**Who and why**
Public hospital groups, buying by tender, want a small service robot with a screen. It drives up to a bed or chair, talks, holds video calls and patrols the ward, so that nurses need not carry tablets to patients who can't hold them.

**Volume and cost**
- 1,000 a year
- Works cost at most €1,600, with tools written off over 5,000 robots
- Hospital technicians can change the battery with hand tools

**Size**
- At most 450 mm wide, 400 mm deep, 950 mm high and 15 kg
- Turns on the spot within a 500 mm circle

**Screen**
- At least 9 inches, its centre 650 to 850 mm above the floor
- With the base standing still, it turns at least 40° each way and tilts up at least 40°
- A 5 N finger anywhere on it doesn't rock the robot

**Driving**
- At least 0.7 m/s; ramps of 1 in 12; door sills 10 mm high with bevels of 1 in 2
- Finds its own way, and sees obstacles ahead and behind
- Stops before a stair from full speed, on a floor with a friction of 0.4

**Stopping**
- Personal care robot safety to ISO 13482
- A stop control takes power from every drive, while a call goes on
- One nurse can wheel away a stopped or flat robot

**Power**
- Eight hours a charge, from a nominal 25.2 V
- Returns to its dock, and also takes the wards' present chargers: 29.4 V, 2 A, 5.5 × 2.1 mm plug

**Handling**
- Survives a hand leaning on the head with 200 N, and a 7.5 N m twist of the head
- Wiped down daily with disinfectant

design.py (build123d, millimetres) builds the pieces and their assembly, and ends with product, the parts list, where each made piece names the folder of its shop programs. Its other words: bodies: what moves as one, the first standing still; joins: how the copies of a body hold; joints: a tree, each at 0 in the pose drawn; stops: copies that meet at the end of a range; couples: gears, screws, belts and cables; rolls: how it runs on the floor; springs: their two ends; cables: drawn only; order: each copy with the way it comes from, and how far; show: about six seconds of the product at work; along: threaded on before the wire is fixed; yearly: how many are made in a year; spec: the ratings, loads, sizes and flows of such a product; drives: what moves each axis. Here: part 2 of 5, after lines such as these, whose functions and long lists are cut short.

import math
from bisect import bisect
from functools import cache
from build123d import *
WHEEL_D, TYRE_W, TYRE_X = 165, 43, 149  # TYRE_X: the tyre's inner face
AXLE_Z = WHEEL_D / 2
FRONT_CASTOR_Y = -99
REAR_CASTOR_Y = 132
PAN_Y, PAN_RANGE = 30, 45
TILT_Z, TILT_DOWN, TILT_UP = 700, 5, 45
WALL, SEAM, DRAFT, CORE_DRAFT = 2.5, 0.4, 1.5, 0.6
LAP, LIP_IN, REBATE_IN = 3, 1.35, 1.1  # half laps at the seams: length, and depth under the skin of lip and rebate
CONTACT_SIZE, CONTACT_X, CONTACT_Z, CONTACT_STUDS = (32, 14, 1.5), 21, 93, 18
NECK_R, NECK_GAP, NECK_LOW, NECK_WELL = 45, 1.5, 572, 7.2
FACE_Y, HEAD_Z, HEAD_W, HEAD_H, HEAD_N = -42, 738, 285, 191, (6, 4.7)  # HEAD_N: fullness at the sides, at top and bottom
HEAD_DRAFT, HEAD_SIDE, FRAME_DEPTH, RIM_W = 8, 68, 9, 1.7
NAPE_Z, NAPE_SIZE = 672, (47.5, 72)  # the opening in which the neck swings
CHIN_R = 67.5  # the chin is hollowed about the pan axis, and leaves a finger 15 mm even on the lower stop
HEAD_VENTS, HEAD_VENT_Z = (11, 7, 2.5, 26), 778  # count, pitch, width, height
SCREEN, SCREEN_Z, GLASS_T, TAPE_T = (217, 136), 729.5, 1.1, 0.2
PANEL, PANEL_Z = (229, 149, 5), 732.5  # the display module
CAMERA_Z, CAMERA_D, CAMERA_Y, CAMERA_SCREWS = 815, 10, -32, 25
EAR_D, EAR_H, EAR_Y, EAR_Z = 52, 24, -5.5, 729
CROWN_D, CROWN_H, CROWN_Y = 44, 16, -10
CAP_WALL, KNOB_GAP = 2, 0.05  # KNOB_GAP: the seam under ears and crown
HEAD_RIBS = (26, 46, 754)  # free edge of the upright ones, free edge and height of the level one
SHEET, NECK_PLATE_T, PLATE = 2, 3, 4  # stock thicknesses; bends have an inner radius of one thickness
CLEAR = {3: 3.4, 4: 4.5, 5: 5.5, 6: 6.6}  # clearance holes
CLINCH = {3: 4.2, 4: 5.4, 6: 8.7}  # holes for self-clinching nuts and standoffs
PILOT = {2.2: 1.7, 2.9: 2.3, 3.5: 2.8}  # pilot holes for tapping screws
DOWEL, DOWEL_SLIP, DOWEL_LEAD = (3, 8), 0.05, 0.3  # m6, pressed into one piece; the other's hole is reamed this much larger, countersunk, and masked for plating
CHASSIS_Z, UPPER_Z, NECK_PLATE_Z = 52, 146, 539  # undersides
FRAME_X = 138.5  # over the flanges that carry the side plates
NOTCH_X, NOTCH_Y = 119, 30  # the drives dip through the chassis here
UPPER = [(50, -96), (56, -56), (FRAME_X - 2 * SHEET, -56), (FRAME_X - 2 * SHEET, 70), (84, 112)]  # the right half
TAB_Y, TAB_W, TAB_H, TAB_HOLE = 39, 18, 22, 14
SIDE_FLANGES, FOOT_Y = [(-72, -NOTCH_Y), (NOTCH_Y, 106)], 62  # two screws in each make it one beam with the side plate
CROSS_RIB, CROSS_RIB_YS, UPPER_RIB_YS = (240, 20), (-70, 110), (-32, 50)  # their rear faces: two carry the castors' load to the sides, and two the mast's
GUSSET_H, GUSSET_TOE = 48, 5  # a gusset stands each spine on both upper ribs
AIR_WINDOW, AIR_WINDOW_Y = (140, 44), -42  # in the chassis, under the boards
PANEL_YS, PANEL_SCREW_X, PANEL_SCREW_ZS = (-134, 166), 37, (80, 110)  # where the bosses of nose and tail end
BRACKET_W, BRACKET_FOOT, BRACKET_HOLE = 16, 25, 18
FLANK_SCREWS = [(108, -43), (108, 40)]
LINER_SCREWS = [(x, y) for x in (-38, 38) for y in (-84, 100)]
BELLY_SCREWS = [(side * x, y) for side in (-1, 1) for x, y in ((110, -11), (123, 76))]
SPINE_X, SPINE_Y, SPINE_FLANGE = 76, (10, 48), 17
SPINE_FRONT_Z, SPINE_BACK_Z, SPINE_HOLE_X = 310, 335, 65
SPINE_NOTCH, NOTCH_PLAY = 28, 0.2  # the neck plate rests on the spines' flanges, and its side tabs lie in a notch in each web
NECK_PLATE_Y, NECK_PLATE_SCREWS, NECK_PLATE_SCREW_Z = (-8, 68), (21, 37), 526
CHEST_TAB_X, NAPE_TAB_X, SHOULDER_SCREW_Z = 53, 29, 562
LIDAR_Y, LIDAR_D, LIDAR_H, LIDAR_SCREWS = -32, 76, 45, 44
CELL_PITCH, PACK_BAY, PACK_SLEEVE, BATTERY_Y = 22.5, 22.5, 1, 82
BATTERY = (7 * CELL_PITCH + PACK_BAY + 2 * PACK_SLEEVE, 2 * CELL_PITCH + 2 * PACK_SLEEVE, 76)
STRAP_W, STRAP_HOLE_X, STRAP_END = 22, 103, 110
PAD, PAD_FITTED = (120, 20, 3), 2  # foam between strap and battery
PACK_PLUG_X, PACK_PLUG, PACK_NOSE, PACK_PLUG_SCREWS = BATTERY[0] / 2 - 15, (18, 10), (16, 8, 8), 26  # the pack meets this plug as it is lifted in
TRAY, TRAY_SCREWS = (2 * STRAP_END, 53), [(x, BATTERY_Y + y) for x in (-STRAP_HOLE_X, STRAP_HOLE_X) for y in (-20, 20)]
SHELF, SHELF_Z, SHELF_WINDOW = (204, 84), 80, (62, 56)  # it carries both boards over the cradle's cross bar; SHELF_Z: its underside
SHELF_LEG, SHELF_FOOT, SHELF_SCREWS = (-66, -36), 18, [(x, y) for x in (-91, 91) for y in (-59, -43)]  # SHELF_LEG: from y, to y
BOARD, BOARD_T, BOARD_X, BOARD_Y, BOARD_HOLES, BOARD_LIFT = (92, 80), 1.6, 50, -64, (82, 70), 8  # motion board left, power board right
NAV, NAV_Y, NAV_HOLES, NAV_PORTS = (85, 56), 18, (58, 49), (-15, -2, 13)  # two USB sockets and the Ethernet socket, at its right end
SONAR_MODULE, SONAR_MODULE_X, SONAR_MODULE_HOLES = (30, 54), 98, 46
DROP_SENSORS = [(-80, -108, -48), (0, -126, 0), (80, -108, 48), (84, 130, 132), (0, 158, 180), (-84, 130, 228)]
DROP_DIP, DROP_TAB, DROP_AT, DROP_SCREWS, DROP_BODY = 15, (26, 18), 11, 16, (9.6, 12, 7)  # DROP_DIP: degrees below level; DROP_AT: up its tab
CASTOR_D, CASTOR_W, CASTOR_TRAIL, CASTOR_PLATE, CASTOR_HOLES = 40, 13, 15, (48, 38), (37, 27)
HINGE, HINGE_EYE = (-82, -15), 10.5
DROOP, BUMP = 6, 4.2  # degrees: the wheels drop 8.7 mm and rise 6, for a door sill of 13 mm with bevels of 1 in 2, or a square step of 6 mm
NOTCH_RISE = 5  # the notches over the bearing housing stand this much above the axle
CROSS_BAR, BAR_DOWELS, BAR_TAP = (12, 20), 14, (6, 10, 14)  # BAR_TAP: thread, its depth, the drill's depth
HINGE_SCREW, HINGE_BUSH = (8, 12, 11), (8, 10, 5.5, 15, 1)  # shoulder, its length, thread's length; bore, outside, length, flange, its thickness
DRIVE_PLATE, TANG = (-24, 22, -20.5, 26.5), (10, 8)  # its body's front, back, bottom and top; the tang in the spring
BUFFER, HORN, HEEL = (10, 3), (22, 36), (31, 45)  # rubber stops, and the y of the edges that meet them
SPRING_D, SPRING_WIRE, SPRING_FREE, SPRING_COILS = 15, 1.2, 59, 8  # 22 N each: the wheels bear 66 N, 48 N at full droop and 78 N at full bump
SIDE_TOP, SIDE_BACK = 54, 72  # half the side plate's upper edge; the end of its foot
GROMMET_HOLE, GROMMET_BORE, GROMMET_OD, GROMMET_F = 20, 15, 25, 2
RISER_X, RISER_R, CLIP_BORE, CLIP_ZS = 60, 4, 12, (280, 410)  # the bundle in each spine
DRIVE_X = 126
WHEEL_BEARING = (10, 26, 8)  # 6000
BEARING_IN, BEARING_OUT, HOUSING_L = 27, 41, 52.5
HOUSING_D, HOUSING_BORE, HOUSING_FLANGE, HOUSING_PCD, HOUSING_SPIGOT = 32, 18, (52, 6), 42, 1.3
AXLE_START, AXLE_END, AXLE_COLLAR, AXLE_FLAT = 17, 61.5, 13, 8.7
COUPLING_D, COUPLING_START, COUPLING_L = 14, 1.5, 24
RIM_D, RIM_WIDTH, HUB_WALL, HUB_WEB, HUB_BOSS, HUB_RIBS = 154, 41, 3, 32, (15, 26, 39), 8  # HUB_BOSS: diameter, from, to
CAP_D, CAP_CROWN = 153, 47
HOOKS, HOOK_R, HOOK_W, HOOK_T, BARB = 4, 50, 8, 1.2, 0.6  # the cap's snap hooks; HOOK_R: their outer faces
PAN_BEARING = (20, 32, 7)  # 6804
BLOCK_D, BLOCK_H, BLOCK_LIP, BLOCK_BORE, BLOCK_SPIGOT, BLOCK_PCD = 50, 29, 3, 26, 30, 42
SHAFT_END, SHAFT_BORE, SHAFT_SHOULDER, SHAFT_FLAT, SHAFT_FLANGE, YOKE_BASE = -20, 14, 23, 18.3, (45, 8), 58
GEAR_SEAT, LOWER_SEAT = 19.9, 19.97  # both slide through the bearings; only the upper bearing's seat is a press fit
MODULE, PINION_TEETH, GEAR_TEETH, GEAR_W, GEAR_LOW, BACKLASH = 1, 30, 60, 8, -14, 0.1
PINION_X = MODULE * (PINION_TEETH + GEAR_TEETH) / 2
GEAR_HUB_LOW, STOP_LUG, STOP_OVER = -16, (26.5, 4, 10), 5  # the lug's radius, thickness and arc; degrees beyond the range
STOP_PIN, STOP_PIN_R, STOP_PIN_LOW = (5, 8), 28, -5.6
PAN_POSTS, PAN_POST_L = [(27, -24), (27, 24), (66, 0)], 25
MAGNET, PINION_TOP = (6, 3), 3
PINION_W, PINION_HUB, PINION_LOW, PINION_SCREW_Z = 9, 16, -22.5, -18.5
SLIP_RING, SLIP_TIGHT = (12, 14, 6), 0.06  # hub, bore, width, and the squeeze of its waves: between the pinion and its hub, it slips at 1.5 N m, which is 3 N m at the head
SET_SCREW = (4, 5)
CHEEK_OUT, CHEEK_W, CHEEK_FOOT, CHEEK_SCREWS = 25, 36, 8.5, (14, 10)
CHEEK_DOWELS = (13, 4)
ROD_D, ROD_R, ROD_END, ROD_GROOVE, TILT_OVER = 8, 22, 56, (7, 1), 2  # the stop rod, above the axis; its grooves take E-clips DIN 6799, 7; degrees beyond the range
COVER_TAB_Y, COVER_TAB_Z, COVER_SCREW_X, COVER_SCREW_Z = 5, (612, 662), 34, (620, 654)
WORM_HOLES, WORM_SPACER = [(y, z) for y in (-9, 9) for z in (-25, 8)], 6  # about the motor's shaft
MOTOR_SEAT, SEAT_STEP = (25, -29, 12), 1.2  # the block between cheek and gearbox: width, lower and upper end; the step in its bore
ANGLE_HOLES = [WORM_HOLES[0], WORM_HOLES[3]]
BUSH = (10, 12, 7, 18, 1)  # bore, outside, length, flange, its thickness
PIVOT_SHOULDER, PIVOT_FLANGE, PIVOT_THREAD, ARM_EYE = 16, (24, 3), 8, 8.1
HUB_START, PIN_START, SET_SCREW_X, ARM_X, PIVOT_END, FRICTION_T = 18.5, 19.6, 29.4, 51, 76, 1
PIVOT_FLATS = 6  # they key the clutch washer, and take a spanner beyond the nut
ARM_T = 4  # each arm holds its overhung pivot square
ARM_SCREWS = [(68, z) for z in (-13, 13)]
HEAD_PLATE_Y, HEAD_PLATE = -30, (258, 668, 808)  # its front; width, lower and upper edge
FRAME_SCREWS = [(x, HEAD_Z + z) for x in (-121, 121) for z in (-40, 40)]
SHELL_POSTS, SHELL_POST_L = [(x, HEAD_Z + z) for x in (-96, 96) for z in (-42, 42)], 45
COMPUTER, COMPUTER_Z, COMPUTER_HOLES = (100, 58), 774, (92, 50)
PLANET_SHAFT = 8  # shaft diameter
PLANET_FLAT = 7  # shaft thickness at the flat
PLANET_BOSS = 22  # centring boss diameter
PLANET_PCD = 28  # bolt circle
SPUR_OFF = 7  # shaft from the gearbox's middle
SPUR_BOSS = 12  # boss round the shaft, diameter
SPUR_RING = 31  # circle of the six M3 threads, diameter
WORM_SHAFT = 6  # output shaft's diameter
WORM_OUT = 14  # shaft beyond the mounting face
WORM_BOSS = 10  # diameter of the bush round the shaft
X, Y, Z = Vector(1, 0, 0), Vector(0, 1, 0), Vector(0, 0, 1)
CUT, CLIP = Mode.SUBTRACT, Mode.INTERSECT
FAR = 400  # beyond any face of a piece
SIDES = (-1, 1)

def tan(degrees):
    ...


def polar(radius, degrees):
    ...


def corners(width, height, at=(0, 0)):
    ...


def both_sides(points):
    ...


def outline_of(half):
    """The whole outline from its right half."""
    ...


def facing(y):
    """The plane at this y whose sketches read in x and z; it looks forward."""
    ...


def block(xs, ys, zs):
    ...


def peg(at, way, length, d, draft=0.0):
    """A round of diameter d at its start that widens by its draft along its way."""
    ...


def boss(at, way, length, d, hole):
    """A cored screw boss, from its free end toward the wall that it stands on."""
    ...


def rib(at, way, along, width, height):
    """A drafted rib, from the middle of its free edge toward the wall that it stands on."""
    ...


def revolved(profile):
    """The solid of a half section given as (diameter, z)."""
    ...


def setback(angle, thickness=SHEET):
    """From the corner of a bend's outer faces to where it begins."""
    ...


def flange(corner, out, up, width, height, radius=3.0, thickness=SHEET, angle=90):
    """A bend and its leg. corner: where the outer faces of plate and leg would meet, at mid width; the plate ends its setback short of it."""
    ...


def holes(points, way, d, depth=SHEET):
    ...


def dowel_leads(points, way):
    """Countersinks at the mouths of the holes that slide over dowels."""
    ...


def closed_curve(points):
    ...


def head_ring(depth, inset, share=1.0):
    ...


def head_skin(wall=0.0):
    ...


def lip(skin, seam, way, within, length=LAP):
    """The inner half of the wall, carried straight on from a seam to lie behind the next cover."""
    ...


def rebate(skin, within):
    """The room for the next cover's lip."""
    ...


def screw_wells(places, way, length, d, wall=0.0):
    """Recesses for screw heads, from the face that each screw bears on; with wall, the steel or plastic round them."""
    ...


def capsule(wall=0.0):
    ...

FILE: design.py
def cover_seats(shift):
    """Where the neck covers' screws meet the yoke's tabs; shift: from a tab's middle."""
    return [(side * COVER_SCREW_X, PAN_Y + side * (COVER_TAB_Y - SHEET / 2) + shift, z) for side in SIDES for z in COVER_SCREW_Z]


def neck_openings():
    """For the two pivots and the stop rod, and on top for the cables."""
    return [peg((-60, PAN_Y, TILT_Z), X, 120, PIVOT_SHOULDER + 2), peg((-60, PAN_Y, TILT_Z + ROD_R), X, 120, ROD_D + 1), peg((0, PAN_Y, TILT_Z), Z, 60, 22)]


def neck_lap(grow=0.0):
    """Where the front laps into the back: up both sides, below the pivots."""
    return block((-FAR, FAR), (0, PAN_Y + LAP + grow), (NECK_LOW + 15 - grow, TILT_Z - PIVOT_SHOULDER + grow))


def make_neck_front():
    with BuildPart() as bosses:
        add([boss(at, -Y, 45, 7, PILOT[3.5]) for at in cover_seats(-SHEET / 2)])
        add(capsule(WALL / 2), mode=CLIP)
    with BuildPart() as cover:
        add(capsule())
        add([capsule(WALL), block((-FAR, FAR), (PAN_Y - SEAM / 2, FAR), (0, 2 * FAR)), *neck_openings()], mode=CUT)
        add(lip(capsule, facing(PAN_Y - SEAM / 2), Y, neck_lap()))
        add(bosses.part)
    return cover.part


def make_neck_back():
    seats = cover_seats(SHEET / 2)
    with BuildPart() as wells:
        add(screw_wells(seats, Y, 45, NECK_WELL, WALL))
        add(capsule(WALL / 2), mode=CLIP)
    with BuildPart() as cover:
        add(capsule())
        add([capsule(WALL), block((-FAR, FAR), (-FAR, PAN_Y + SEAM / 2), (0, 2 * FAR)), *neck_openings(), *rebate(capsule, neck_lap(SEAM))], mode=CUT)
        add(wells.part)
        add([*screw_wells(seats, Y, 45, NECK_WELL), *holes(seats, Y, 4, WALL)], mode=CUT)
    return cover.part


def face_slab(start, end, inset, draft=0.0):
    """The face's outline, set in, between two depths."""
    return Solid.make_loft([closed_curve(head_ring(depth, inset + (depth - start) * tan(draft))) for depth in (start, end)], ruled=True)


LEDGE = GLASS_T + TAPE_T  # depth of the glass's seat
FRAME_INSET = FRAME_DEPTH * tan(HEAD_DRAFT)  # of the face frame's rear edge


def chin_hollow():
    return peg((0, PAN_Y, HEAD_Z - HEAD_H / 2 - 1), Z, 10, 2 * CHIN_R)


def make_face_frame():
    back = FACE_Y + LEDGE + WALL
    with BuildPart() as frame:
        add(face_slab(0, FRAME_DEPTH, 0, HEAD_DRAFT))
        add(face_slab(FRAME_DEPTH, FRAME_DEPTH + LAP, FRAME_INSET + LIP_IN + SEAM / 2, HEAD_DRAFT / 2) - block((-NAPE_SIZE[0], NAPE_SIZE[0]), (-FAR, FAR), (0, NAPE_Z)))  # the lip that carries the shell
        add([face_slab(-1, LEDGE, RIM_W), face_slab(FRAME_DEPTH + LAP + 1, LEDGE + WALL, FRAME_INSET + WALL + SEAM, -1), chin_hollow()], mode=CUT)
        add([peg((x, HEAD_PLATE_Y, z), -Y, HEAD_PLATE_Y - back, 6, 1) for x, z in FRAME_SCREWS])
        add([peg((side * CAMERA_SCREWS / 2, CAMERA_Y, CAMERA_Z), -Y, CAMERA_Y - back, 4.6, 1) for side in SIDES])
        with BuildSketch(facing(FACE_Y)):
            with Locations((0, PANEL_Z)):
                RectangleRounded(PANEL[0] + 0.6, PANEL[1] + 0.6, 1)
            with Locations((0, CAMERA_Z)):
                Circle(CAMERA_D / 2)
                with GridLocations(CAMERA_SCREWS, 0, 2, 1):
                    Circle(PILOT[2.2] / 2)
        extrude(amount=FACE_Y - HEAD_PLATE_Y, mode=CUT)
        add([peg((x, HEAD_PLATE_Y, z), -Y, 9, PILOT[2.9], -CORE_DRAFT) for x, z in FRAME_SCREWS], mode=CUT)
    return frame.part


def on_head(out, half, y, across):
    """The place of an ear or the crown on the head's drafted side; z points out of it."""
    at = Vector(0, y, HEAD_Z) + across + out * (half - (y - FACE_Y) * tan(HEAD_DRAFT))
    return Plane(at, z_dir=out + Y * tan(HEAD_DRAFT))


EARS = [on_head(X * side, HEAD_W / 2, EAR_Y, Z * (EAR_Z - HEAD_Z)) for side in SIDES]
CROWN = on_head(Z, HEAD_H / 2, CROWN_Y, Vector())
SHELL_SEATS = [(x, HEAD_PLATE_Y + SHEET + SHELL_POST_L, z) for x, z in SHELL_POSTS]


def side_holes(length=10):
    """For the screws of ears and crown, each with the way in which its pin leaves."""
    return [(peg(plane.origin - way * 5, way, length, 3.8), way) for plane, way in zip([*EARS, CROWN], (-X, X, Z))]


def make_head_shell():
    (count, pitch, width, height), (upright_y, level_y, level_z) = HEAD_VENTS, HEAD_RIBS
    with BuildPart() as room:
        add(head_skin(WALL))
        add(screw_wells(SHELL_SEATS, Y, 45, 7, WALL), mode=CUT)
        add([*(rib((x, upright_y, HEAD_Z), Y, Z, HEAD_H, 40) for x, _ in SHELL_POSTS[::2]), rib((0, level_y, level_z), Y, X, HEAD_W, 20)], mode=CUT)
    with BuildPart() as shell:
        add(head_skin())
        add(block((-FAR, FAR), (FACE_Y + FRAME_DEPTH + SEAM, FAR), (0, 3 * FAR)), mode=CLIP)
        add(face_slab(FRAME_DEPTH, FRAME_DEPTH + LAP + SEAM, FRAME_INSET + LIP_IN, HEAD_DRAFT / 2), mode=CUT)  # the rebate for the face frame's lip
        add(room.part, mode=CUT)
        add([*screw_wells(SHELL_SEATS, Y, 45, 7), *holes(SHELL_SEATS, Y, CLEAR[3], WALL), *(hole for hole, _ in side_holes())], mode=CUT)
        with BuildSketch(facing(FACE_Y)):
            with Locations((0, NAPE_Z)):
                Ellipse(*NAPE_SIZE)
                Rectangle(2 * NAPE_SIZE[0], 60, align=(Align.CENTER, Align.MAX))
            with Locations((0, HEAD_VENT_Z)), GridLocations(pitch, 0, count, 1):
                SlotOverall(height, width, rotation=90)
        extrude(amount=-FAR, mode=CUT)
    return shell.part


def dome(d, height, wall=0.0):
    """A cap of a sphere on z = 0."""
    radius = (d * d / 4 + height * height) / (2 * height)
    with BuildPart() as cap:
        with Locations((0, 0, height - radius)):
            Sphere(radius - wall)
        split(bisect_by=Plane.XY)
    return cap.part


def knob(d, height):
    """A hollow dome with a screw boss in its middle."""
    with BuildPart() as room:
        add(dome(d, height, CAP_WALL))
        add(boss((0, 0, 0), Z, height, 6, PILOT[2.9]), mode=CUT)
    with BuildPart() as cap:
        add(dome(d, height))
        add(room.part, mode=CUT)
    return cap.part


def make_ear():
    return knob(EAR_D, EAR_H)


def make_crown():
    return knob(CROWN_D, CROWN_H)


# ================================================================ sheet metal, in the product's frame
FLOOR_Z, UPPER_TOP, PAN_Z = CHASSIS_Z + SHEET, UPPER_Z + SHEET, NECK_PLATE_Z + NECK_PLATE_T  # tops of the three plates
CASTOR_SCREWS = [point for y in (FRONT_CASTOR_Y, REAR_CASTOR_Y) for point in corners(*CASTOR_HOLES, (0, y))]
BRACKET_SCREWS = [(side * PANEL_SCREW_X, y - math.copysign(BRACKET_HOLE, y)) for y in PANEL_YS for side in SIDES]
BOARD_SCREWS = [point for side in SIDES for point in corners(*BOARD_HOLES, (side * BOARD_X, BOARD_Y))]
DROP_TABS = [(Vector(x, y, CHASSIS_Z), -Y.rotate(Axis.Z, heading)) for x, y, heading in DROP_SENSORS]  # corner, and the way out
DROP_FACES = [Location(Plane(corner, x_dir=Z.cross(out), z_dir=out - Z * tan(DROP_DIP))) * Pos(0, DROP_AT) for corner, out in DROP_TABS]  # z looks at the floor, y up the tab
DROP_HOLES = [(side * DROP_SCREWS / 2, 0) for side in SIDES]
TAB_SCREWS = [[(side * FRAME_X, end * y, z) for side in SIDES for end in SIDES for y in ys] for ys, z in (((TAB_Y, FOOT_Y), CHASSIS_Z + TAB_HOLE), ((TAB_Y,), UPPER_TOP - TAB_HOLE))]
PLATE_X = DRIVE_X - PLATE / 2  # the middle of a drive plate, its spring and its buffers
PACK_SCREWS = [(PACK_PLUG_X + side * PACK_PLUG_SCREWS / 2, BATTERY_Y) for side in SIDES]
LIDAR_HOLES, LIDAR_PLUG = corners(LIDAR_SCREWS, LIDAR_SCREWS, (0, LIDAR_Y)), (0, LIDAR_Y + 12)
UNDER_SCREWS = corners(*NAV_HOLES, (0, NAV_Y)) + [(SONAR_MODULE_X, end * SONAR_MODULE_HOLES / 2) for end in SIDES]
SPINE_MID = sum(SPINE_Y) / 2
RISERS = both_sides([(RISER_X, SPINE_MID)])
BLOCK_SCREWS = [polar(BLOCK_PCD / 2, turn) for turn in (0, 105, 255)]  # clear of the gear's lug
LUG_TO_PIN = math.degrees(math.acos((STOP_LUG[0] ** 2 + STOP_PIN_R ** 2 - ((STOP_LUG[1] + STOP_PIN[0]) / 2) ** 2) / (2 * STOP_LUG[0] * STOP_PIN_R)))
STOP_PINS = [polar(STOP_PIN_R, 180 + side * (PAN_RANGE + STOP_OVER + STOP_LUG[2] / 2 + LUG_TO_PIN)) for side in SIDES]
PAN_MOTOR_SCREWS = [(PINION_X - SPUR_OFF + x, y) for x, y in (polar(SPUR_RING / 2, turn) for turn in (60, 180, 300))]
PAN_SENSOR_SCREWS = [(PINION_X + x, -y) for x, y in ANGLE_HOLES]
COMPUTER_SCREWS = corners(*COMPUTER_HOLES, (0, COMPUTER_Z))


def drilled(groups):
    """A sketch of round holes from (diameter, places)."""
    with BuildSketch() as sketch:
        for d, places in groups:
            with Locations(list(places)):
                Circle(d / 2)
    return sketch.sketch


def chassis_outline():
    """The right half; each drop sensor's tab stands on a straight edge."""
    back = setback(90 - DROP_DIP)
    front, front_corner, rear_corner, rear = (Axis(corner - out * back, Z.cross(out)) for corner, out in DROP_TABS[1:5])
    side, (ahead, _), (_, behind) = FRAME_X - 2 * SHEET, *SIDE_FLANGES
    reach = DROP_TAB[0] / 2 + 5
    ends = [front.intersect(front_corner), front_corner.position + front_corner.direction * reach, rear_corner.position - rear_corner.direction * reach, rear_corner.intersect(rear)]
    ends = [(point.X, point.Y) for point in ends]
    return [*ends[:2], (side, ahead), (side, -NOTCH_Y), (NOTCH_X, -NOTCH_Y), (NOTCH_X, NOTCH_Y), (side, NOTCH_Y), (side, behind), (side - 8, ends[2][1]), *ends[2:]]


def make_chassis():
    with BuildPart() as chassis:
        with BuildSketch(Plane.XY.offset(CHASSIS_Z)) as plan:
            Polygon(*outline_of(chassis_outline()), align=None)
            fillet([v for v in plan.vertices() if abs(abs(v.X) - NOTCH_X) < 0.01], 2)
            with Locations((0, BATTERY_Y)):
                RectangleRounded(BATTERY[0] + 2, BATTERY[1] + 2, 2, mode=CUT)
                RectangleRounded(2 * STRAP_END + 2, STRAP_W + 2, 2, mode=CUT)
            with Locations((0, AIR_WINDOW_Y)):
                RectangleRounded(*AIR_WINDOW, 6, mode=CUT)
            add(drilled([(CLINCH[4], CASTOR_SCREWS + TRAY_SCREWS + BELLY_SCREWS), (CLEAR[4], BRACKET_SCREWS + SHELF_SCREWS), (11, both_sides(FLANK_SCREWS))]), mode=CUT)  # the last let a driver through
        extrude(amount=SHEET)
        add([flange((side * FRAME_X, (start + end) / 2, CHASSIS_Z), X * side, Z, end - start, TAB_H) for side in SIDES for start, end in SIDE_FLANGES])
        add([flange(corner, out, Z, *DROP_TAB, angle=90 - DROP_DIP) for corner, out in DROP_TABS])
        add([peg(at, X * (-at[0] / FRAME_X), SHEET, CLEAR[4]) for at in TAB_SCREWS[0]], mode=CUT)
        add([face * hole for face in DROP_FACES for hole in holes([(x, y, 0) for x, y in DROP_HOLES], -Z, CLINCH[3])], mode=CUT)
    return chassis.part


def make_panel_bracket():
    """About the corner of its outer faces. The upright is screwed to nose or tail on the bench; the foot takes a screw from under the chassis."""
    with BuildPart() as bracket:
        with BuildSketch():
            with Locations((0, 2 * SHEET)):
                Rectangle(BRACKET_W, BRACKET_FOOT - 2 * SHEET, align=(Align.CENTER, Align.MIN))
            add(drilled([(CLINCH[4], [(0, BRACKET_HOLE)])]), mode=CUT)
        extrude(amount=SHEET)
        add(flange((0, 0, 0), -Y, Z, BRACKET_W, PANEL_SCREW_ZS[1] + 6 - FLOOR_Z))
        add(holes([(0, 0, z - FLOOR_Z) for z in PANEL_SCREW_ZS], Y, CLEAR[3]), mode=CUT)
    return bracket.part


def make_board_shelf():
    (width, depth), (start, end), top = SHELF, SHELF_LEG, SHELF_Z + SHEET
    with BuildPart() as shelf:
        with BuildSketch(Plane.XY.offset(SHELF_Z)):
            with Locations((0, BOARD_Y)):
                RectangleRounded(width - 4 * SHEET, depth, 3)
                with GridLocations(2 * BOARD_X, 0, 2, 1):
                    RectangleRounded(*SHELF_WINDOW, 6, mode=CUT)
            add(drilled([(CLINCH[3], BOARD_SCREWS)]), mode=CUT)
        extrude(amount=SHEET)
        for side in SIDES:
            add([flange((side * width / 2, (start + end) / 2, top), X * side, -Z, end - start, top - FLOOR_Z - 2 * SHEET, 0), flange((side * width / 2, (start + end) / 2, FLOOR_Z), -Z, X * -side, end - start, SHELF_FOOT)])
        add(holes([(x, y, FLOOR_Z) for x, y in SHELF_SCREWS], Z, CLINCH[4]), mode=CUT)
    return shelf.part


def make_cross_rib():
    """It stands on z = 0."""
    with BuildPart() as bar:
        with BuildSketch(Plane.XZ) as side:
            Rectangle(*CROSS_RIB, align=(Align.CENTER, Align.MIN))
            fillet(side.vertices().group_by(Axis.Y)[-1], 8)
        extrude(amount=SHEET)
    return bar.part


def make_upper_plate():
    with BuildPart() as plate:
        with BuildSketch(Plane.XY.offset(UPPER_Z)) as plan:
            Polygon(*outline_of(UPPER), align=None)
            fillet([v for v in plan.vertices() if abs(v.X) < FRAME_X - 3 * SHEET], 8)
            add(drilled([(CLEAR[3], LIDAR_HOLES + LINER_SCREWS + PACK_SCREWS), (CLEAR[4], both_sides(FLANK_SCREWS)), (CLINCH[3], UNDER_SCREWS), (CLINCH[6], both_sides([(PLATE_X, 0)])),
                         (GROMMET_HOLE, RISERS), (14, [LIDAR_PLUG])]), mode=CUT)
        extrude(amount=SHEET)
        add([flange((x, y, UPPER_TOP), X * (x / FRAME_X), -Z, TAB_W, TAB_H) for x, y, _ in TAB_SCREWS[1]])
        add([peg(at, X * (-at[0] / FRAME_X), SHEET, CLEAR[4]) for at in TAB_SCREWS[1]], mode=CUT)
    return plate.part


def make_right_spine():
    front, back = SPINE_Y
    with BuildPart() as spine:
        with BuildSketch(Plane.YZ.offset(SPINE_X)):
            with Locations((SPINE_MID, NECK_PLATE_Z)):
                Rectangle(back - front - 4 * SHEET, NECK_PLATE_Z - UPPER_TOP, align=(Align.CENTER, Align.MAX))
                Rectangle(SPINE_NOTCH, 2 * NECK_PLATE_T + 2, mode=CUT)  # clears the neck plate's bend
        extrude(amount=-SHEET)
        add([flange((SPINE_X, y, (UPPER_TOP + NECK_PLATE_Z) / 2), way, -X, NECK_PLATE_Z - UPPER_TOP, SPINE_FLANGE, 0) for y, way in ((front, -Y), (back, Y))])
        add([peg((SPINE_HOLE_X, front, SPINE_FRONT_Z), Y, SHEET, CLEAR[4]), peg((SPINE_HOLE_X, back, SPINE_BACK_Z), -Y, SHEET, CLINCH[4]),
             *holes([(SPINE_X, y, NECK_PLATE_SCREW_Z) for y in NECK_PLATE_SCREWS], -X, CLINCH[4])], mode=CUT)
        with BuildSketch(facing(back)):
            with Locations((SPINE_HOLE_X - 5, SPINE_FRONT_Z)):
                SlotCenterToCenter(10, 9)  # lets a driver reach the front flange
        extrude(amount=SHEET, mode=CUT)
    return spine.part


def make_left_spine():
    with BuildPart() as spine:
        mirror(make_right_spine(), Plane.YZ)
    return spine.part


def make_gusset():
    """It stands on z = 0 against a spine's web, and reaches past both ribs under the upper plate."""
    front, back, half = UPPER_RIB_YS[0] - 3 * SHEET, UPPER_RIB_YS[1] + 2 * SHEET, SPINE_NOTCH / 2
    with BuildPart() as gusset:
        with BuildSketch(Plane.YZ) as side:
            Polygon((front, 0), (back, 0), (back, GUSSET_TOE), (SPINE_MID + half, GUSSET_H), (SPINE_MID - half, GUSSET_H), (front, GUSSET_TOE), align=None)
            fillet([v for v in side.vertices() if v.Y > 0], 3)
        extrude(amount=SHEET)
    return gusset.part


def make_neck_plate():
    """Built about the pan axis, its top on z = 0. The seats of block and pinion, which set the gears' distance, are bored in one set-up."""
    t, (front, back), rise = NECK_PLATE_T, (y - PAN_Y for y in NECK_PLATE_Y), SHOULDER_SCREW_Z - PAN_Z
    half = SPINE_X - t
    with BuildPart() as plate:
        with BuildSketch(Plane.XY.offset(-t)) as plan:
            Polygon(*outline_of([(half, front + 2 * t), (half, back - 2 * t - 10), (half - 20, back - 2 * t)]), align=None)
            fillet(plan.vertices().group_by(Axis.Y)[0], 3)
            add(drilled([(BLOCK_SPIGOT, [(0, 0)]), (BUSH[1], [(PINION_X, 0)]), (STOP_PIN[0], STOP_PINS), (CLINCH[4], BLOCK_SCREWS), (CLEAR[3], PAN_POSTS + PAN_SENSOR_SCREWS)]), mode=CUT)
        extrude(amount=t)
        for side in SIDES:
            add([flange((side * (SPINE_X + t), SPINE_MID - PAN_Y, 0), X * side, -Z, SPINE_NOTCH - NOTCH_PLAY, PAN_Z - NECK_PLATE_SCREW_Z + 7, thickness=t),
                 flange((side * CHEST_TAB_X, front, -t), -Y, Z, 16, rise + t + 6, thickness=t), flange((side * NAPE_TAB_X, back, -t), Y, Z, 16, rise + t + 8, thickness=t)])
            add([*holes([(side * SPINE_X, y - PAN_Y, NECK_PLATE_SCREW_Z - PAN_Z) for y in NECK_PLATE_SCREWS], X * side, CLEAR[4], t),
                 peg((side * CHEST_TAB_X, front, rise), Y, t, CLEAR[4]), peg((side * NAPE_TAB_X, back, rise), -Y, t, CLINCH[4])], mode=CUT)
    return plate.part


def make_pan_motor_plate():
    """Built about the pan axis, its underside on z = 0."""
    (x, y), (tip, _) = PAN_POSTS[1:]
    with BuildPart() as plate:
        with BuildSketch() as plan:
            Polygon((17, -y - 6), (x + 12, -y - 6), (tip + 5, -7), (tip + 5, 7), (x + 12, y + 6), (17, y + 6), align=None)
            fillet(plan.vertices(), 4)
            add(drilled([(SPUR_BOSS + 0.3, [(PINION_X, 0)]), (CLEAR[3], PAN_POSTS + PAN_MOTOR_SCREWS)]), mode=CUT)
        extrude(amount=SHEET)
    return plate.part


HOUSING_SCREWS = [polar(HOUSING_PCD / 2, turn) for turn in range(45, 360, 90)]
MOTOR_SCREWS = [polar(PLANET_PCD / 2, turn) for turn in range(0, 360, 90)]
DRIVE_PILOT = PLANET_BOSS + 0.05  # centres both the gearbox and the bearing housing
SIDE_TAPS = [(y, z - AXLE_Z) for row in TAB_SCREWS for x, y, z in row if x > 0]
BAR_PINS, HINGE_HOLE = [(HINGE[0], HINGE[1] + side * BAR_DOWELS / 2) for side in SIDES], BAR_TAP[0] + 0.2
SPRING_Z = AXLE_Z + DRIVE_PLATE[3]
SPRING_FITTED = UPPER_Z - SPRING_Z


def landing(ys, z, swing):
    """The cradle's edge between two y that lies level at the height z once it has swung so far."""
    rise = (z - AXLE_Z - HINGE[1]) / math.cos(math.radians(swing))
    return [(y, HINGE[1] + rise - (y - HINGE[0]) * tan(swing)) for y in ys]

def make_drive_plate():
    """Built about the axle, its right face on z = 0. It reaches forward to the hinge; its heel and its horn meet the buffers."""
    (front, back, low, top), (y, z), (tang, tang_h) = DRIVE_PLATE, HINGE, TANG
    heel, horn = landing(HEEL, FLOOR_Z + BUFFER[1], -DROOP), landing(HORN, UPPER_Z - BUFFER[1], BUMP)
    with BuildPart() as plate:
        with BuildSketch() as side:
            Polygon((y, z - HINGE_EYE), (front, low), (back, low), *heel, (HEEL[1], 0), *horn[::-1], (HORN[0], top), (front, top), (y + 2 * HINGE_EYE, z + HINGE_EYE), (y, z + HINGE_EYE), align=None)
            fillet([v for v in side.vertices() if v.X > y + 1], 2)
            with Locations(HINGE):
                Circle(HINGE_EYE)
            with Locations((0, top)):
                RectangleRounded(tang, 2 * tang_h, 2)
            add(drilled([(DRIVE_PILOT, [(0, 0)]), (CLEAR[3], MOTOR_SCREWS), (4, HOUSING_SCREWS), (HINGE_HOLE, [HINGE]), (DOWEL[0] + DOWEL_SLIP, BAR_PINS)]), mode=CUT)
        extrude(amount=-PLATE)
        add(dowel_leads([(*pin, 0) for pin in BAR_PINS], -Z) + dowel_leads([(*pin, -PLATE) for pin in BAR_PINS], Z), mode=CUT)  # either face may lie on the cross bar
    return plate.part


def make_side_plate():
    """Built about the axle, its right face on z = 0. It joins chassis and upper plate, bridges the bearing housing and carries the cradle's hinge."""
    (y, z), low, top = HINGE, FLOOR_Z + SHEET - AXLE_Z, UPPER_Z - SHEET - AXLE_Z
    with BuildPart() as plate:
        with BuildSketch() as side:
            Polygon((y - HINGE_EYE, low), (SIDE_BACK, low), (SIDE_BACK, z + HINGE_EYE), (SIDE_TOP, top), (-SIDE_TOP, top), (y + 2 * HINGE_EYE, z + HINGE_EYE), (y - HINGE_EYE, z + HINGE_EYE), align=None)
            fillet(side.vertices(), 8)
            with Locations((0, NOTCH_RISE)):
                Circle(NOTCH_Y, mode=CUT)
                Rectangle(2 * NOTCH_Y, FAR, align=(Align.CENTER, Align.MAX), mode=CUT)
            add(drilled([(4, SIDE_TAPS), (HINGE_BUSH[1], [HINGE])]), mode=CUT)
        extrude(amount=-PLATE)
    return plate.part


BAR_HALF = DRIVE_X - PLATE
BAR_DOWEL_IN = DOWEL[1] - PLATE + 0.5  # a dowel's depth in the bar


def make_cross_bar():
    """Along the hinge. It makes one cradle of both drive plates, so that the body cannot roll on the springs."""
    thread, depth, drill = BAR_TAP
    with BuildPart() as bar:
        Box(2 * BAR_HALF, *CROSS_BAR)
        for side in SIDES:
            add([peg(X * side * BAR_HALF, X * -side, length, d) for length, d in ((depth, thread), (drill, thread - 1))], mode=CUT)
            add([peg((side * BAR_HALF, 0, end * BAR_DOWELS / 2), X * -side, length, d) for end in SIDES for length, d in ((BAR_DOWEL_IN + 0.5, DOWEL[0]), (BAR_DOWEL_IN + 1, DOWEL[0] - 0.1))], mode=CUT)
    return bar.part


def make_battery_tray():
    with BuildPart() as tray:
        with BuildSketch(Plane.XY.offset(CHASSIS_Z)):
            with Locations((0, BATTERY_Y)):
                RectangleRounded(*TRAY, 5)
            add(drilled([(CLEAR[4], TRAY_SCREWS), (CLINCH[4], both_sides([(STRAP_HOLE_X, BATTERY_Y)]))]), mode=CUT)
        extrude(amount=-SHEET)
    return tray.part


STRAP_Z = CHASSIS_Z + BATTERY[2] + PAD_FITTED  # underside of its top


def make_battery_strap():
    leg, top = BATTERY[0] / 2 + 0.5, STRAP_Z + SHEET
    with BuildPart() as strap:
        add(block((SHEET - leg, leg - SHEET), (BATTERY_Y - STRAP_W / 2, BATTERY_Y + STRAP_W / 2), (top - SHEET, top)))
        for side in SIDES:
            add([flange((side * (leg + SHEET), BATTERY_Y, top), X * side, -Z, STRAP_W, top - CHASSIS_Z - 2 * SHEET, 0), flange((side * leg, BATTERY_Y, CHASSIS_Z), -Z, X * side, STRAP_W, STRAP_END - leg)])
            add(peg((side * STRAP_HOLE_X, BATTERY_Y, CHASSIS_Z), Z, SHEET, CLEAR[4]), mode=CUT)
        with BuildSketch(Plane.XY.offset(STRAP_Z)):
            with Locations((PACK_PLUG_X, BATTERY_Y)):
                RectangleRounded(PACK_PLUG[0] + 4, PACK_PLUG[1] + 4, 2)
        extrude(amount=SHEET, mode=CUT)
    return strap.part


YOKE_Z = PAN_Z + YOKE_BASE
FOOT_SCREWS = corners(2 * CHEEK_SCREWS[0], 2 * CHEEK_SCREWS[1])
FOOT_DOWELS = corners(2 * CHEEK_DOWELS[0], 2 * CHEEK_DOWELS[1])
FOOT_PINS = [(x, y, YOKE_Z) for x, y in FOOT_DOWELS if x > 0]  # under the right cheek
ROD_HOLE, ROD_WALL = ROD_D + 0.1, 5
ARM_FOOT = HEAD_PLATE_Y + SHEET - PAN_Y


def make_yoke_cheek():
    """The right cheek, about the pan axis; the left is the same piece turned half round."""
    low, high = COVER_TAB_Z
    with BuildPart() as cheek:
        with BuildSketch(Plane.YZ.offset(CHEEK_OUT)):
            with Locations((0, TILT_Z)):
                Circle(CHEEK_W / 2)
                Rectangle(CHEEK_W, TILT_Z - YOKE_Z - 2 * SHEET, align=(Align.CENTER, Align.MAX))
                SlotCenterPoint((0, 0), (0, ROD_R), ROD_D + 2 * ROD_WALL)
                add(drilled([(BUSH[1], [(0, 0)]), (ROD_HOLE, [(0, ROD_R)]), (CLEAR[3], WORM_HOLES)]), mode=CUT)
            with Locations((COVER_TAB_Y - 2 * SHEET, (low + high) / 2)):
                Rectangle(CHEEK_W, high - low + 2 * SHEET, align=(Align.MIN, Align.CENTER), mode=CUT)
        extrude(amount=-SHEET)
        add([flange((CHEEK_OUT, 0, YOKE_Z), -Z, -X, CHEEK_W, CHEEK_OUT - CHEEK_FOOT), flange((CHEEK_OUT - SHEET, COVER_TAB_Y, (low + high) / 2), Y, X, high - low, COVER_SCREW_X + 5.5 - CHEEK_OUT + SHEET)])
        add(holes([(x, y, YOKE_Z) for x, y in FOOT_SCREWS if x > 0], Z, CLEAR[4]) + holes([(COVER_SCREW_X, COVER_TAB_Y, z) for z in COVER_SCREW_Z], -Y, 4), mode=CUT)
        add(holes(FOOT_PINS, Z, DOWEL[0] + DOWEL_SLIP) + dowel_leads(FOOT_PINS, Z), mode=CUT)
    return cheek.part


def make_motor_seat():
    """About the tilt axis, the gearbox's face on z = 0. One step of its bore takes the gearbox's boss and the other the bush, so that both are in line."""
    width, low, high = MOTOR_SEAT
    with BuildPart() as spacer:
        add(block((low, high), (-width / 2, width / 2), (0, WORM_SPACER)))
        add([peg((0, 0, 0), Z, WORM_SPACER, WORM_BOSS + RUNNING), peg((0, 0, SEAT_STEP), Z, WORM_SPACER, BUSH[1] + RUNNING), *holes([(z, y, 0) for y, z in WORM_HOLES], Z, CLEAR[3], WORM_SPACER)], mode=CUT)
    return spacer.part


def make_tilt_arm():
    """The right arm, about the tilt axis; the left is the same piece turned over, and so each has two slots for the stop rod."""
    foot, half, eye, high = ARM_FOOT, 20, PIVOT_FLANGE[0] / 2 + 1, ROD_R + ROD_D / 2 + ROD_WALL
    play = math.degrees(0.2 / ROD_R)  # the slot is 0.4 wider than the rod
    start, arc = 90 - TILT_DOWN - TILT_OVER + play, TILT_DOWN + TILT_UP + 2 * (TILT_OVER - play)
    with BuildSketch() as slots:
        for way in SIDES:
            SlotArc(CenterArc((0, 0), ROD_R, way * start, way * arc), ROD_D + 0.4)
    with BuildPart() as arm:
        with BuildSketch(Plane.YZ.offset(ARM_X)) as side:
            Polygon((foot + 2 * ARM_T, -half), (foot + 14, -half), (-ROD_R, -high), (eye, -high), (eye, high), (-ROD_R, high), (foot + 14, half), (foot + 2 * ARM_T, half), align=None)
            fillet([v for v in side.vertices() if abs(v.Y) > half + 1], 10)
            Circle(ARM_EYE / 2, mode=CUT)
            add(slots.sketch, mode=CUT)
        extrude(amount=ARM_T)
        add(flange((ARM_X, foot, 0), -Y, X, 2 * half, ARM_SCREWS[0][0] + 8 - ARM_X, thickness=ARM_T))
        add(holes([(x, foot, z) for x, z in ARM_SCREWS], Y, CLEAR[4], ARM_T), mode=CUT)
    return arm.part


def make_clutch_washer():
    """Keyed to the hub's flats, so that both friction faces work and the springs and nut never turn."""
    with BuildPart() as washer:
        with BuildSketch():
            Circle(PIVOT_FLANGE[0] / 2)
            with BuildSketch(mode=CUT):
                Circle(PIVOT_THREAD / 2 + 0.15)
                Rectangle(PIVOT_FLATS + 0.2, FAR, mode=CLIP)
        extrude(amount=SHEET)
    return washer.part


def make_head_plate():
    width, low, high = HEAD_PLATE
    with BuildPart() as plate:
        with BuildSketch(facing(HEAD_PLATE_Y)):
            with Locations((0, (low + high) / 2)):
                RectangleRounded(width, high - low, 16)
            with Locations((0, low)):
                RectangleRounded(76, 56, 12, mode=CUT)  # room for the neck when the head nods
            with Locations((0, HEAD_Z - 6)):
                SlotOverall(36, 10, mode=CUT)  # the display's cable
            add(drilled([(CLEAR[3], FRAME_SCREWS + SHELL_POSTS), (CLINCH[4], both_sides([(x, TILT_Z + z) for x, z in ARM_SCREWS])), (CLINCH[3], COMPUTER_SCREWS)]), mode=CUT)
        extrude(amount=-SHEET)
    return plate.part


def make_charge_contact():
    with BuildPart() as contact:
        with BuildSketch():
            RectangleRounded(*CONTACT_SIZE[:2], 3)
            add(drilled([(3, both_sides([(CONTACT_STUDS / 2, 0)]))]), mode=CUT)
        extrude(amount=CONTACT_SIZE[2])
    return contact.part


# ================================================================ turned pieces, about z
# Each outline runs from the end that is turned first, as (diameter, z).
EDGE, RUNNING = 0.5, 0.05  # lead-in chamfers; play of a running fit, off the shaft
BEARING_END = BEARING_OUT + WHEEL_BEARING[2]
CIRCLIP_T, CIRCLIP_SLOT = 1.2, 1.3
HOUSING_GROOVE = 27.2  # DIN 472, 26
HOUSING_OUT = [(HOUSING_D - 2 * EDGE, HOUSING_L), (HOUSING_D, HOUSING_L - EDGE), (HOUSING_D, HOUSING_FLANGE[1]), (HOUSING_FLANGE[0] - 2 * EDGE, HOUSING_FLANGE[1]), (HOUSING_FLANGE[0], HOUSING_FLANGE[1] - EDGE),
               (HOUSING_FLANGE[0], 0), (PLANET_BOSS, 0), (PLANET_BOSS, 0.3 - HOUSING_SPIGOT), (PLANET_BOSS - 0.6, -HOUSING_SPIGOT)]
HOUSING_IN = [(WHEEL_BEARING[1] + 2 * EDGE, HOUSING_L), (WHEEL_BEARING[1], HOUSING_L - EDGE), (WHEEL_BEARING[1], BEARING_IN), (23, BEARING_IN), (23, BEARING_IN - 0.5), (HOUSING_BORE, BEARING_IN - 0.5), (HOUSING_BORE, -HOUSING_SPIGOT)]
MOTOR_SCREW_POCKET = (5.8, 3.5)
JOURNAL = WHEEL_BEARING[0]  # bearing journals are k5 and seats H7; both are drawn at their nominal size
AXLE_OUT = [(JOURNAL - 2 * EDGE, AXLE_END), (JOURNAL, AXLE_END - EDGE), (JOURNAL, BEARING_OUT), (AXLE_COLLAR, BEARING_OUT), (AXLE_COLLAR, BEARING_IN + WHEEL_BEARING[2]), (JOURNAL, BEARING_IN + WHEEL_BEARING[2]),
            (JOURNAL, BEARING_IN - 1 + EDGE), (JOURNAL - 2 * EDGE, BEARING_IN - 1), (PLANET_SHAFT, BEARING_IN - 1), (PLANET_SHAFT, AXLE_START + EDGE), (PLANET_SHAFT - 2 * EDGE, AXLE_START)]
AXLE_FLATS = [(AXLE_FLAT - JOURNAL / 2, BEARING_END - 0.2, AXLE_END), (PLANET_FLAT - PLANET_SHAFT / 2, AXLE_START, BEARING_IN - 1.2)]  # from the axis, from z, to z
AXLE_TAP = (5, 12, 16)  # thread, its depth, the drill's depth
COUPLING_BORE = (PLANET_SHAFT + RUNNING, PLANET_FLAT + RUNNING)  # both shafts have their nominal size
COUPLING_OUT = [(COUPLING_D - 2 * EDGE, COUPLING_L), (COUPLING_D, COUPLING_L - EDGE), (COUPLING_D, EDGE), (COUPLING_D - 2 * EDGE, 0)]
BLOCK_OUT = [(BLOCK_D - 2 * EDGE, BLOCK_H), (BLOCK_D, BLOCK_H - EDGE), (BLOCK_D, 0), (BLOCK_SPIGOT - RUNNING, 0), (BLOCK_SPIGOT - RUNNING, -2.3), (BLOCK_SPIGOT - RUNNING - 2 * EDGE, -2.8)]
BLOCK_IN = [(PAN_BEARING[1] + 2 * EDGE, BLOCK_H), (PAN_BEARING[1], BLOCK_H - EDGE), (PAN_BEARING[1], BLOCK_LIP), (29, BLOCK_LIP), (29, BLOCK_LIP - 0.5), (BLOCK_BORE, BLOCK_LIP - 0.5), (BLOCK_BORE, -2.8)]
SPACER = (PAN_BEARING[1] - 0.1, 29, BLOCK_H - BLOCK_LIP - 2 * PAN_BEARING[2])  # outside, bore, length
# The inner spacer backs the upper inner ring while the shaft is pressed home, against a sleeve under the lower one. Its collar centres it in the outer spacer.
INNER_SPACER_BORE, INNER_SPACER_D, INNER_SPACER_END = PAN_BEARING[0] + 0.2, SPACER[1] - 0.5, 1.5
INNER_SPACER_OUT = [(SHAFT_SHOULDER, SPACER[2]), (SHAFT_SHOULDER, SPACER[2] - INNER_SPACER_END), (INNER_SPACER_D, SPACER[2] - INNER_SPACER_END),
                    (INNER_SPACER_D, INNER_SPACER_END), (SHAFT_SHOULDER, INNER_SPACER_END), (SHAFT_SHOULDER, 0)]
UPPER_SEAT_Z = BLOCK_H - PAN_BEARING[2]
SHAFT_OUT = [(GEAR_SEAT - 2 * EDGE, SHAFT_END), (GEAR_SEAT, SHAFT_END + EDGE), (GEAR_SEAT, BLOCK_LIP), (LOWER_SEAT, BLOCK_LIP + EDGE), (LOWER_SEAT, UPPER_SEAT_Z - EDGE), (PAN_BEARING[0], UPPER_SEAT_Z),
             (PAN_BEARING[0], BLOCK_H), (SHAFT_SHOULDER, BLOCK_H), (SHAFT_SHOULDER, YOKE_BASE - SHAFT_FLANGE[1]),
             (SHAFT_FLANGE[0] - 2 * EDGE, YOKE_BASE - SHAFT_FLANGE[1]), (SHAFT_FLANGE[0], YOKE_BASE - SHAFT_FLANGE[1] + EDGE), (SHAFT_FLANGE[0], YOKE_BASE)]
SHAFT_GROOVE = 19  # DIN 471, 20
SHAFT_FLATS = [(SHAFT_FLAT - GEAR_SEAT / 2, SHAFT_END, BLOCK_LIP + 0.2)]
BUSH_END = CHEEK_OUT + BUSH[4] + 0.2
HUB_BORE_END = CHEEK_OUT - SHEET - WORM_SPACER + WORM_OUT + 1
ROD_OUT = [(ROD_D - 2 * EDGE, ROD_END), (ROD_D, ROD_END - EDGE), (ROD_D, EDGE - ROD_END), (ROD_D - 2 * EDGE, -ROD_END)]
ROD_CLIP = CHEEK_OUT - SHEET - ROD_GROOVE[1] - 0.1  # the clips hold the cheeks apart


def pivot_outline(start, seat):
    """A tilt pivot from its thread to its journal; seat: the face that its arm is drawn against."""
    flange_d, flange_t = PIVOT_FLANGE
    return [(PIVOT_THREAD - 1.6, PIVOT_END), (PIVOT_THREAD, PIVOT_END - 0.8), (PIVOT_THREAD, seat), (flange_d, seat), (flange_d, seat - flange_t), (PIVOT_SHOULDER, seat - flange_t), (PIVOT_SHOULDER, BUSH_END),
            (BUSH[0] - RUNNING, BUSH_END), (BUSH[0] - RUNNING, start + EDGE), (BUSH[0] - RUNNING - 2 * EDGE, start)]


TILT_HUB_OUT, TILT_PIN_OUT = pivot_outline(HUB_START, ARM_X - FRICTION_T), pivot_outline(PIN_START, ARM_X)
HUB_SCREWS = [X, X.rotate(Axis.Z, 120)]  # the first set screw bears on the shaft's flat
PIVOT_THREAD_START = ARM_X + ARM_T + 0.5
PIVOT_FLAT_START = ARM_X + ARM_T + 0.3
MAGNET_POCKET = (MAGNET[0] + 0.1, MAGNET[1])


def solid_of(outline):
    return revolved([(0, outline[0][1]), *outline, (0, outline[-1][1])])


def flats(sizes):
    return [block((off, off + 5), (-15, 15), (start, end)) for off, start, end in sizes]


def spanner_flats():
    return [block((side * PIVOT_FLATS / 2, side * PIVOT_THREAD), (-PIVOT_THREAD, PIVOT_THREAD), (PIVOT_FLAT_START, PIVOT_END)) for side in SIDES]


def d_bore(d, over_flat, start, end, draft=0.0):
    """A hole with a flat toward +x; it widens from its start by its draft."""
    way, length, flat = Z * math.copysign(1, end - start), abs(end - start), over_flat - d / 2
    return peg((0, 0, start), way, length, d, draft).split(Plane((flat, 0, start), z_dir=way * tan(draft) - X))


def reamed(start, end, d):
    """A blind H7 bore for a motor's shaft; the drill goes on a little."""
    return [peg((0, 0, start), Z, end - start, d), peg((0, 0, end), Z, 0.5, d - 0.2)]


def make_bearing_housing():
    with BuildPart() as housing:
        add(revolved(HOUSING_OUT + HOUSING_IN[::-1]))
        add([peg((0, 0, BEARING_END), Z, CIRCLIP_SLOT, HOUSING_GROOVE), *holes([(x, y, 0) for x, y in HOUSING_SCREWS], Z, CLEAR[4], HOUSING_FLANGE[1]),
             *holes([(x, y, 0) for x, y in MOTOR_SCREWS], Z, *MOTOR_SCREW_POCKET)], mode=CUT)
    return housing.part


def make_axle():
    thread, depth, drill = AXLE_TAP
    with BuildPart() as axle:
        add(solid_of(AXLE_OUT))
        add([*flats(AXLE_FLATS), peg((0, 0, AXLE_END), -Z, depth, thread), peg((0, 0, AXLE_END), -Z, drill, 4.2)], mode=CUT)
    return axle.part


def make_coupling():
    with BuildPart() as sleeve:
        add(solid_of(COUPLING_OUT))
        add(d_bore(*COUPLING_BORE, 0, COUPLING_L), mode=CUT)
    return sleeve.part


def make_pan_block():
    with BuildPart() as housing:
        add(revolved(BLOCK_OUT + BLOCK_IN[::-1]))
        add(holes([(x, y, 0) for x, y in BLOCK_SCREWS], Z, CLEAR[4], BLOCK_H), mode=CUT)
    return housing.part


def make_pan_spacer():
    return ring(*SPACER)


def make_pan_inner_spacer():
    with BuildPart() as spacer:
        add(revolved([*INNER_SPACER_OUT, (INNER_SPACER_BORE, 0), (INNER_SPACER_BORE, SPACER[2])]))
    return spacer.part


def make_pan_shaft():
    with BuildPart() as shaft:
        add(revolved([*SHAFT_OUT, (SHAFT_BORE + 2, YOKE_BASE), (SHAFT_BORE, YOKE_BASE - 1), (SHAFT_BORE, SHAFT_END + EDGE), (SHAFT_BORE + 2 * EDGE, SHAFT_END)]))
        with BuildSketch(Plane.XY.offset(GEAR_HUB_LOW)):
            Circle(PAN_BEARING[0])
            Circle(SHAFT_GROOVE / 2, mode=CUT)
        extrude(amount=-CIRCLIP_SLOT, mode=CUT)
        add([*flats(SHAFT_FLATS), *holes([(x, y, YOKE_BASE) for x, y in FOOT_SCREWS], -Z, 4, SHAFT_FLANGE[1]),
             *holes([(x, y, YOKE_BASE) for x, y in FOOT_DOWELS], -Z, DOWEL[0], SHAFT_FLANGE[1])], mode=CUT)
    return shaft.part


def make_tilt_hub():
    with BuildPart() as hub:
        add(solid_of(TILT_HUB_OUT))
        add([*reamed(HUB_START, HUB_BORE_END, WORM_SHAFT), *spanner_flats(), *(peg((0, 0, SET_SCREW_X), way, PIVOT_SHOULDER, SET_SCREW[0]) for way in HUB_SCREWS)], mode=CUT)
    return hub.part


def make_tilt_pin():
    with BuildPart() as pin:
        add(solid_of(TILT_PIN_OUT))
        add([peg((0, 0, PIN_START), Z, MAGNET_POCKET[1], MAGNET_POCKET[0]), *spanner_flats()], mode=CUT)
    return pin.part


def make_stop_rod():
    with BuildPart() as rod:
        add(solid_of(ROD_OUT))
        with BuildSketch(Plane.XY.offset(ROD_CLIP), Plane.XY.offset(-ROD_CLIP - ROD_GROOVE[1])):
            Circle(ROD_D)
            Circle(ROD_GROOVE[0] / 2, mode=CUT)
        extrude(amount=ROD_GROOVE[1], mode=CUT)
    return rod.part


def make_cradle_spring():
    return ring(SPRING_D, SPRING_D - 2 * SPRING_WIRE, SPRING_FITTED)


# ================================================================ wheels and gears, about z
BARB_Z = HUB_WEB + 0.1 - BARB  # a barb's crest, behind the web
WEB_TOP, RIM_MID = HUB_WEB + HUB_WALL, RIM_WIDTH / 2
RIM_OUT = [(RIM_D - 0.8, 0), (RIM_D, RIM_MID - 2), (RIM_D + 2, RIM_MID - 1), (RIM_D + 2.1, RIM_MID), (RIM_D + 2, RIM_MID + 1), (RIM_D, RIM_MID + 2), (RIM_D - 0.8, RIM_WIDTH)]  # the bead keys the tyre


def make_wheel_hub():
    (boss_d, boss_low, boss_top), rim_in, collar_low = HUB_BOSS, RIM_D - 2 * HUB_WALL, HUB_WEB - 12
    with BuildPart() as hub:
        add(revolved([(0, boss_low), (boss_d - 0.3, boss_low), (boss_d, HUB_WEB), (HOUSING_D + 2, HUB_WEB), (HOUSING_D + 2.4, collar_low), (HOUSING_D + 6, collar_low), (HOUSING_D + 6.4, HUB_WEB),  # labyrinth round the housing
                      (rim_in - 0.4, HUB_WEB), (rim_in + 0.6, 0), *RIM_OUT, (rim_in, RIM_WIDTH), (rim_in - 0.4, WEB_TOP), (boss_d, WEB_TOP), (boss_d - 0.2, boss_top), (0, boss_top)]))
        with BuildPart(mode=Mode.PRIVATE) as rib:
            with BuildSketch(Plane.YZ.offset(HOUSING_D / 2 + 2.2)):
                Polygon((-0.8, collar_low + 1), (0.8, collar_low + 1), (1, HUB_WEB + 1), (-1, HUB_WEB + 1), align=None)
            extrude(amount=(rim_in - HOUSING_D) / 2 - 1)
        with PolarLocations(0, HUB_RIBS, 180 / HUB_RIBS):
            add(rib.part)
        add(d_bore(JOURNAL + 0.05, AXLE_FLAT + 0.05, boss_low, boss_top), mode=CUT)
        with BuildSketch(Plane.XY.offset(HUB_WEB)):
            with PolarLocations(HOOK_R + 0.1, HOOKS):
                Rectangle(HOOK_T + BARB + 0.8, HOOK_W + 1, align=(Align.MAX, Align.CENTER))
        extrude(amount=HUB_WALL, mode=CUT)
    return hub.part


def make_tyre():
    shoulder, sides = 4, WHEEL_D - 1.4
    with BuildPart() as tyre:
        with BuildSketch(Plane.XZ) as section:
            with BuildLine():
                Polyline((sides / 2, 0), *((d / 2, z) for d, z in RIM_OUT), (RIM_OUT[-1][0] / 2 + 0.1, TYRE_W), (sides / 2, TYRE_W))
                Polyline((sides / 2, TYRE_W), (WHEEL_D / 2, RIM_MID), (sides / 2, 0))
            make_face()
            fillet([v for v in section.vertices() if abs(v.X - sides / 2) < 0.01], shoulder)
        revolve(axis=Axis.Z)
    return tyre.part


def cap_dome(wall=0.0):
    rim, crown = CAP_D / 2 - wall, CAP_CROWN - wall
    with BuildPart() as body:
        with BuildSketch(Plane.XZ):
            with BuildLine():
                Polyline((0, crown), (0, RIM_WIDTH), (rim, RIM_WIDTH), (rim - 0.1, TYRE_W + 0.5 - wall))
                TangentArc((0, crown), (rim - 0.1, TYRE_W + 0.5 - wall), tangent=(1, 0))
            make_face()
        revolve(axis=Axis.Z)
    return body.part


def cap_hook():
    """It leads in at 23 degrees and lets go at 45. Its root stands out as far as its barb, so that the core can leave."""
    tip, crest = BARB_Z - 2.6, HOOK_R + BARB
    with BuildPart() as hook:
        with BuildSketch(Plane.XZ):
            Polygon((HOOK_R - HOOK_T, tip), (HOOK_R - 0.3, tip), (crest - 0.02, BARB_Z - 0.5), (crest, BARB_Z), (HOOK_R, BARB_Z + BARB), (HOOK_R, RIM_WIDTH), (crest + 0.02, RIM_WIDTH), (crest + 0.1, CAP_CROWN),
                    (HOOK_R - HOOK_T - 0.2, CAP_CROWN), align=None)
        extrude(amount=HOOK_W, both=True)
        with BuildSketch(Plane.YZ):
            Polygon(*outline_of([(HOOK_W / 2 - 0.2, tip), (HOOK_W / 2 + 0.1, CAP_CROWN)]), align=None)
        extrude(amount=CAP_D, mode=CLIP)
    return hook.part


def make_hub_cap():
    with BuildPart() as hooks:
        with PolarLocations(0, HOOKS):
            add(cap_hook())
        add([cap_dome(CAP_WALL / 2) + peg((0, 0, 0), Z, RIM_WIDTH, CAP_D - 4)], mode=CLIP)
    with BuildPart() as cap:
        add(cap_dome())
        add(cap_dome(CAP_WALL), mode=CUT)
        add(hooks.part)
    return cap.part


def gear_outline(teeth, turn):
    """Involute teeth of 20 degrees, the first at this angle."""
    pitch = MODULE * teeth / 2
    base, root, tip = pitch * math.cos(math.radians(20)), pitch - 1.25 * MODULE, pitch + MODULE

    def half_width(r):
        at, at_pitch = math.acos(base / max(r, base)), math.radians(20)
        return math.degrees((math.pi * MODULE / 2 - BACKLASH) / (2 * pitch) + math.tan(at_pitch) - at_pitch - math.tan(at) + at)

    edges = []
    for k in range(teeth):
        mid = turn + 360 * k / teeth
        rising, falling = ([polar(r, mid + side * half_width(r)) for r in (root, pitch, tip)] for side in SIDES)
        edges += [Edge.make_three_point_arc(*rising), Edge.make_line(rising[-1], falling[-1]), Edge.make_three_point_arc(*falling[::-1]), Edge.make_line(falling[0], polar(root, mid + 360 / teeth - half_width(root)))]
    return Face(Wire(edges))


GEAR_MID, LUG_TOP = GEAR_LOW + GEAR_W / 2, -NECK_PLATE_T - 0.4


def make_pan_gear():
    radius, d, arc = STOP_LUG
    with BuildPart() as gear:
        extrude(gear_outline(GEAR_TEETH, 0).translate((0, 0, GEAR_LOW)), amount=GEAR_W, dir=Z)
        add([peg((0, 0, GEAR_MID + side * WALL / 2), Z * side, GEAR_W, MODULE * GEAR_TEETH - 7.5, 2) for side in SIDES], mode=CUT)  # leaves rim and web
        add(solid_of([(23.4, BLOCK_LIP), (24.4, BLOCK_LIP - 1), (25, GEAR_MID), (24.6, GEAR_HUB_LOW)]))
        with BuildSketch(Plane.XY.offset(LUG_TOP)):
            SlotArc(CenterArc((0, 0), radius, 180 - arc / 2, arc), d)  # swings between two pins in the neck plate
        extrude(amount=GEAR_MID - LUG_TOP, taper=-CORE_DRAFT)
        add([d_bore(GEAR_SEAT + 0.05, SHAFT_FLAT + 0.05, GEAR_MID, end, CORE_DRAFT) for end in (GEAR_HUB_LOW, BLOCK_LIP)], mode=CUT)
    return gear.part


PINION_FACES, PINION_D, PINION_STUB = (GEAR_MID - PINION_W / 2, GEAR_MID + PINION_W / 2), MODULE * (PINION_TEETH + 2), BUSH[0] - RUNNING
PINION_OUT = [(PINION_STUB - 2 * EDGE, PINION_TOP), (PINION_STUB, PINION_TOP - EDGE), (PINION_STUB, PINION_FACES[1]), (PINION_D, PINION_FACES[1]), (PINION_D, PINION_FACES[0])]
SLIP_TOP = PINION_FACES[0] + SLIP_RING[2] + 2 * EDGE
PINION_IN = [(SLIP_RING[1] + 2 * EDGE, PINION_FACES[0]), (SLIP_RING[1], PINION_FACES[0] + EDGE), (SLIP_RING[1], SLIP_TOP)]
SLIP_HUB_OUT = [(SLIP_RING[0] - 0.6, SLIP_TOP - 0.2), (SLIP_RING[0], SLIP_TOP - EDGE), (SLIP_RING[0], PINION_FACES[0]), (PINION_HUB, PINION_FACES[0]), (PINION_HUB, PINION_LOW + EDGE), (PINION_HUB - 2 * EDGE, PINION_LOW)]
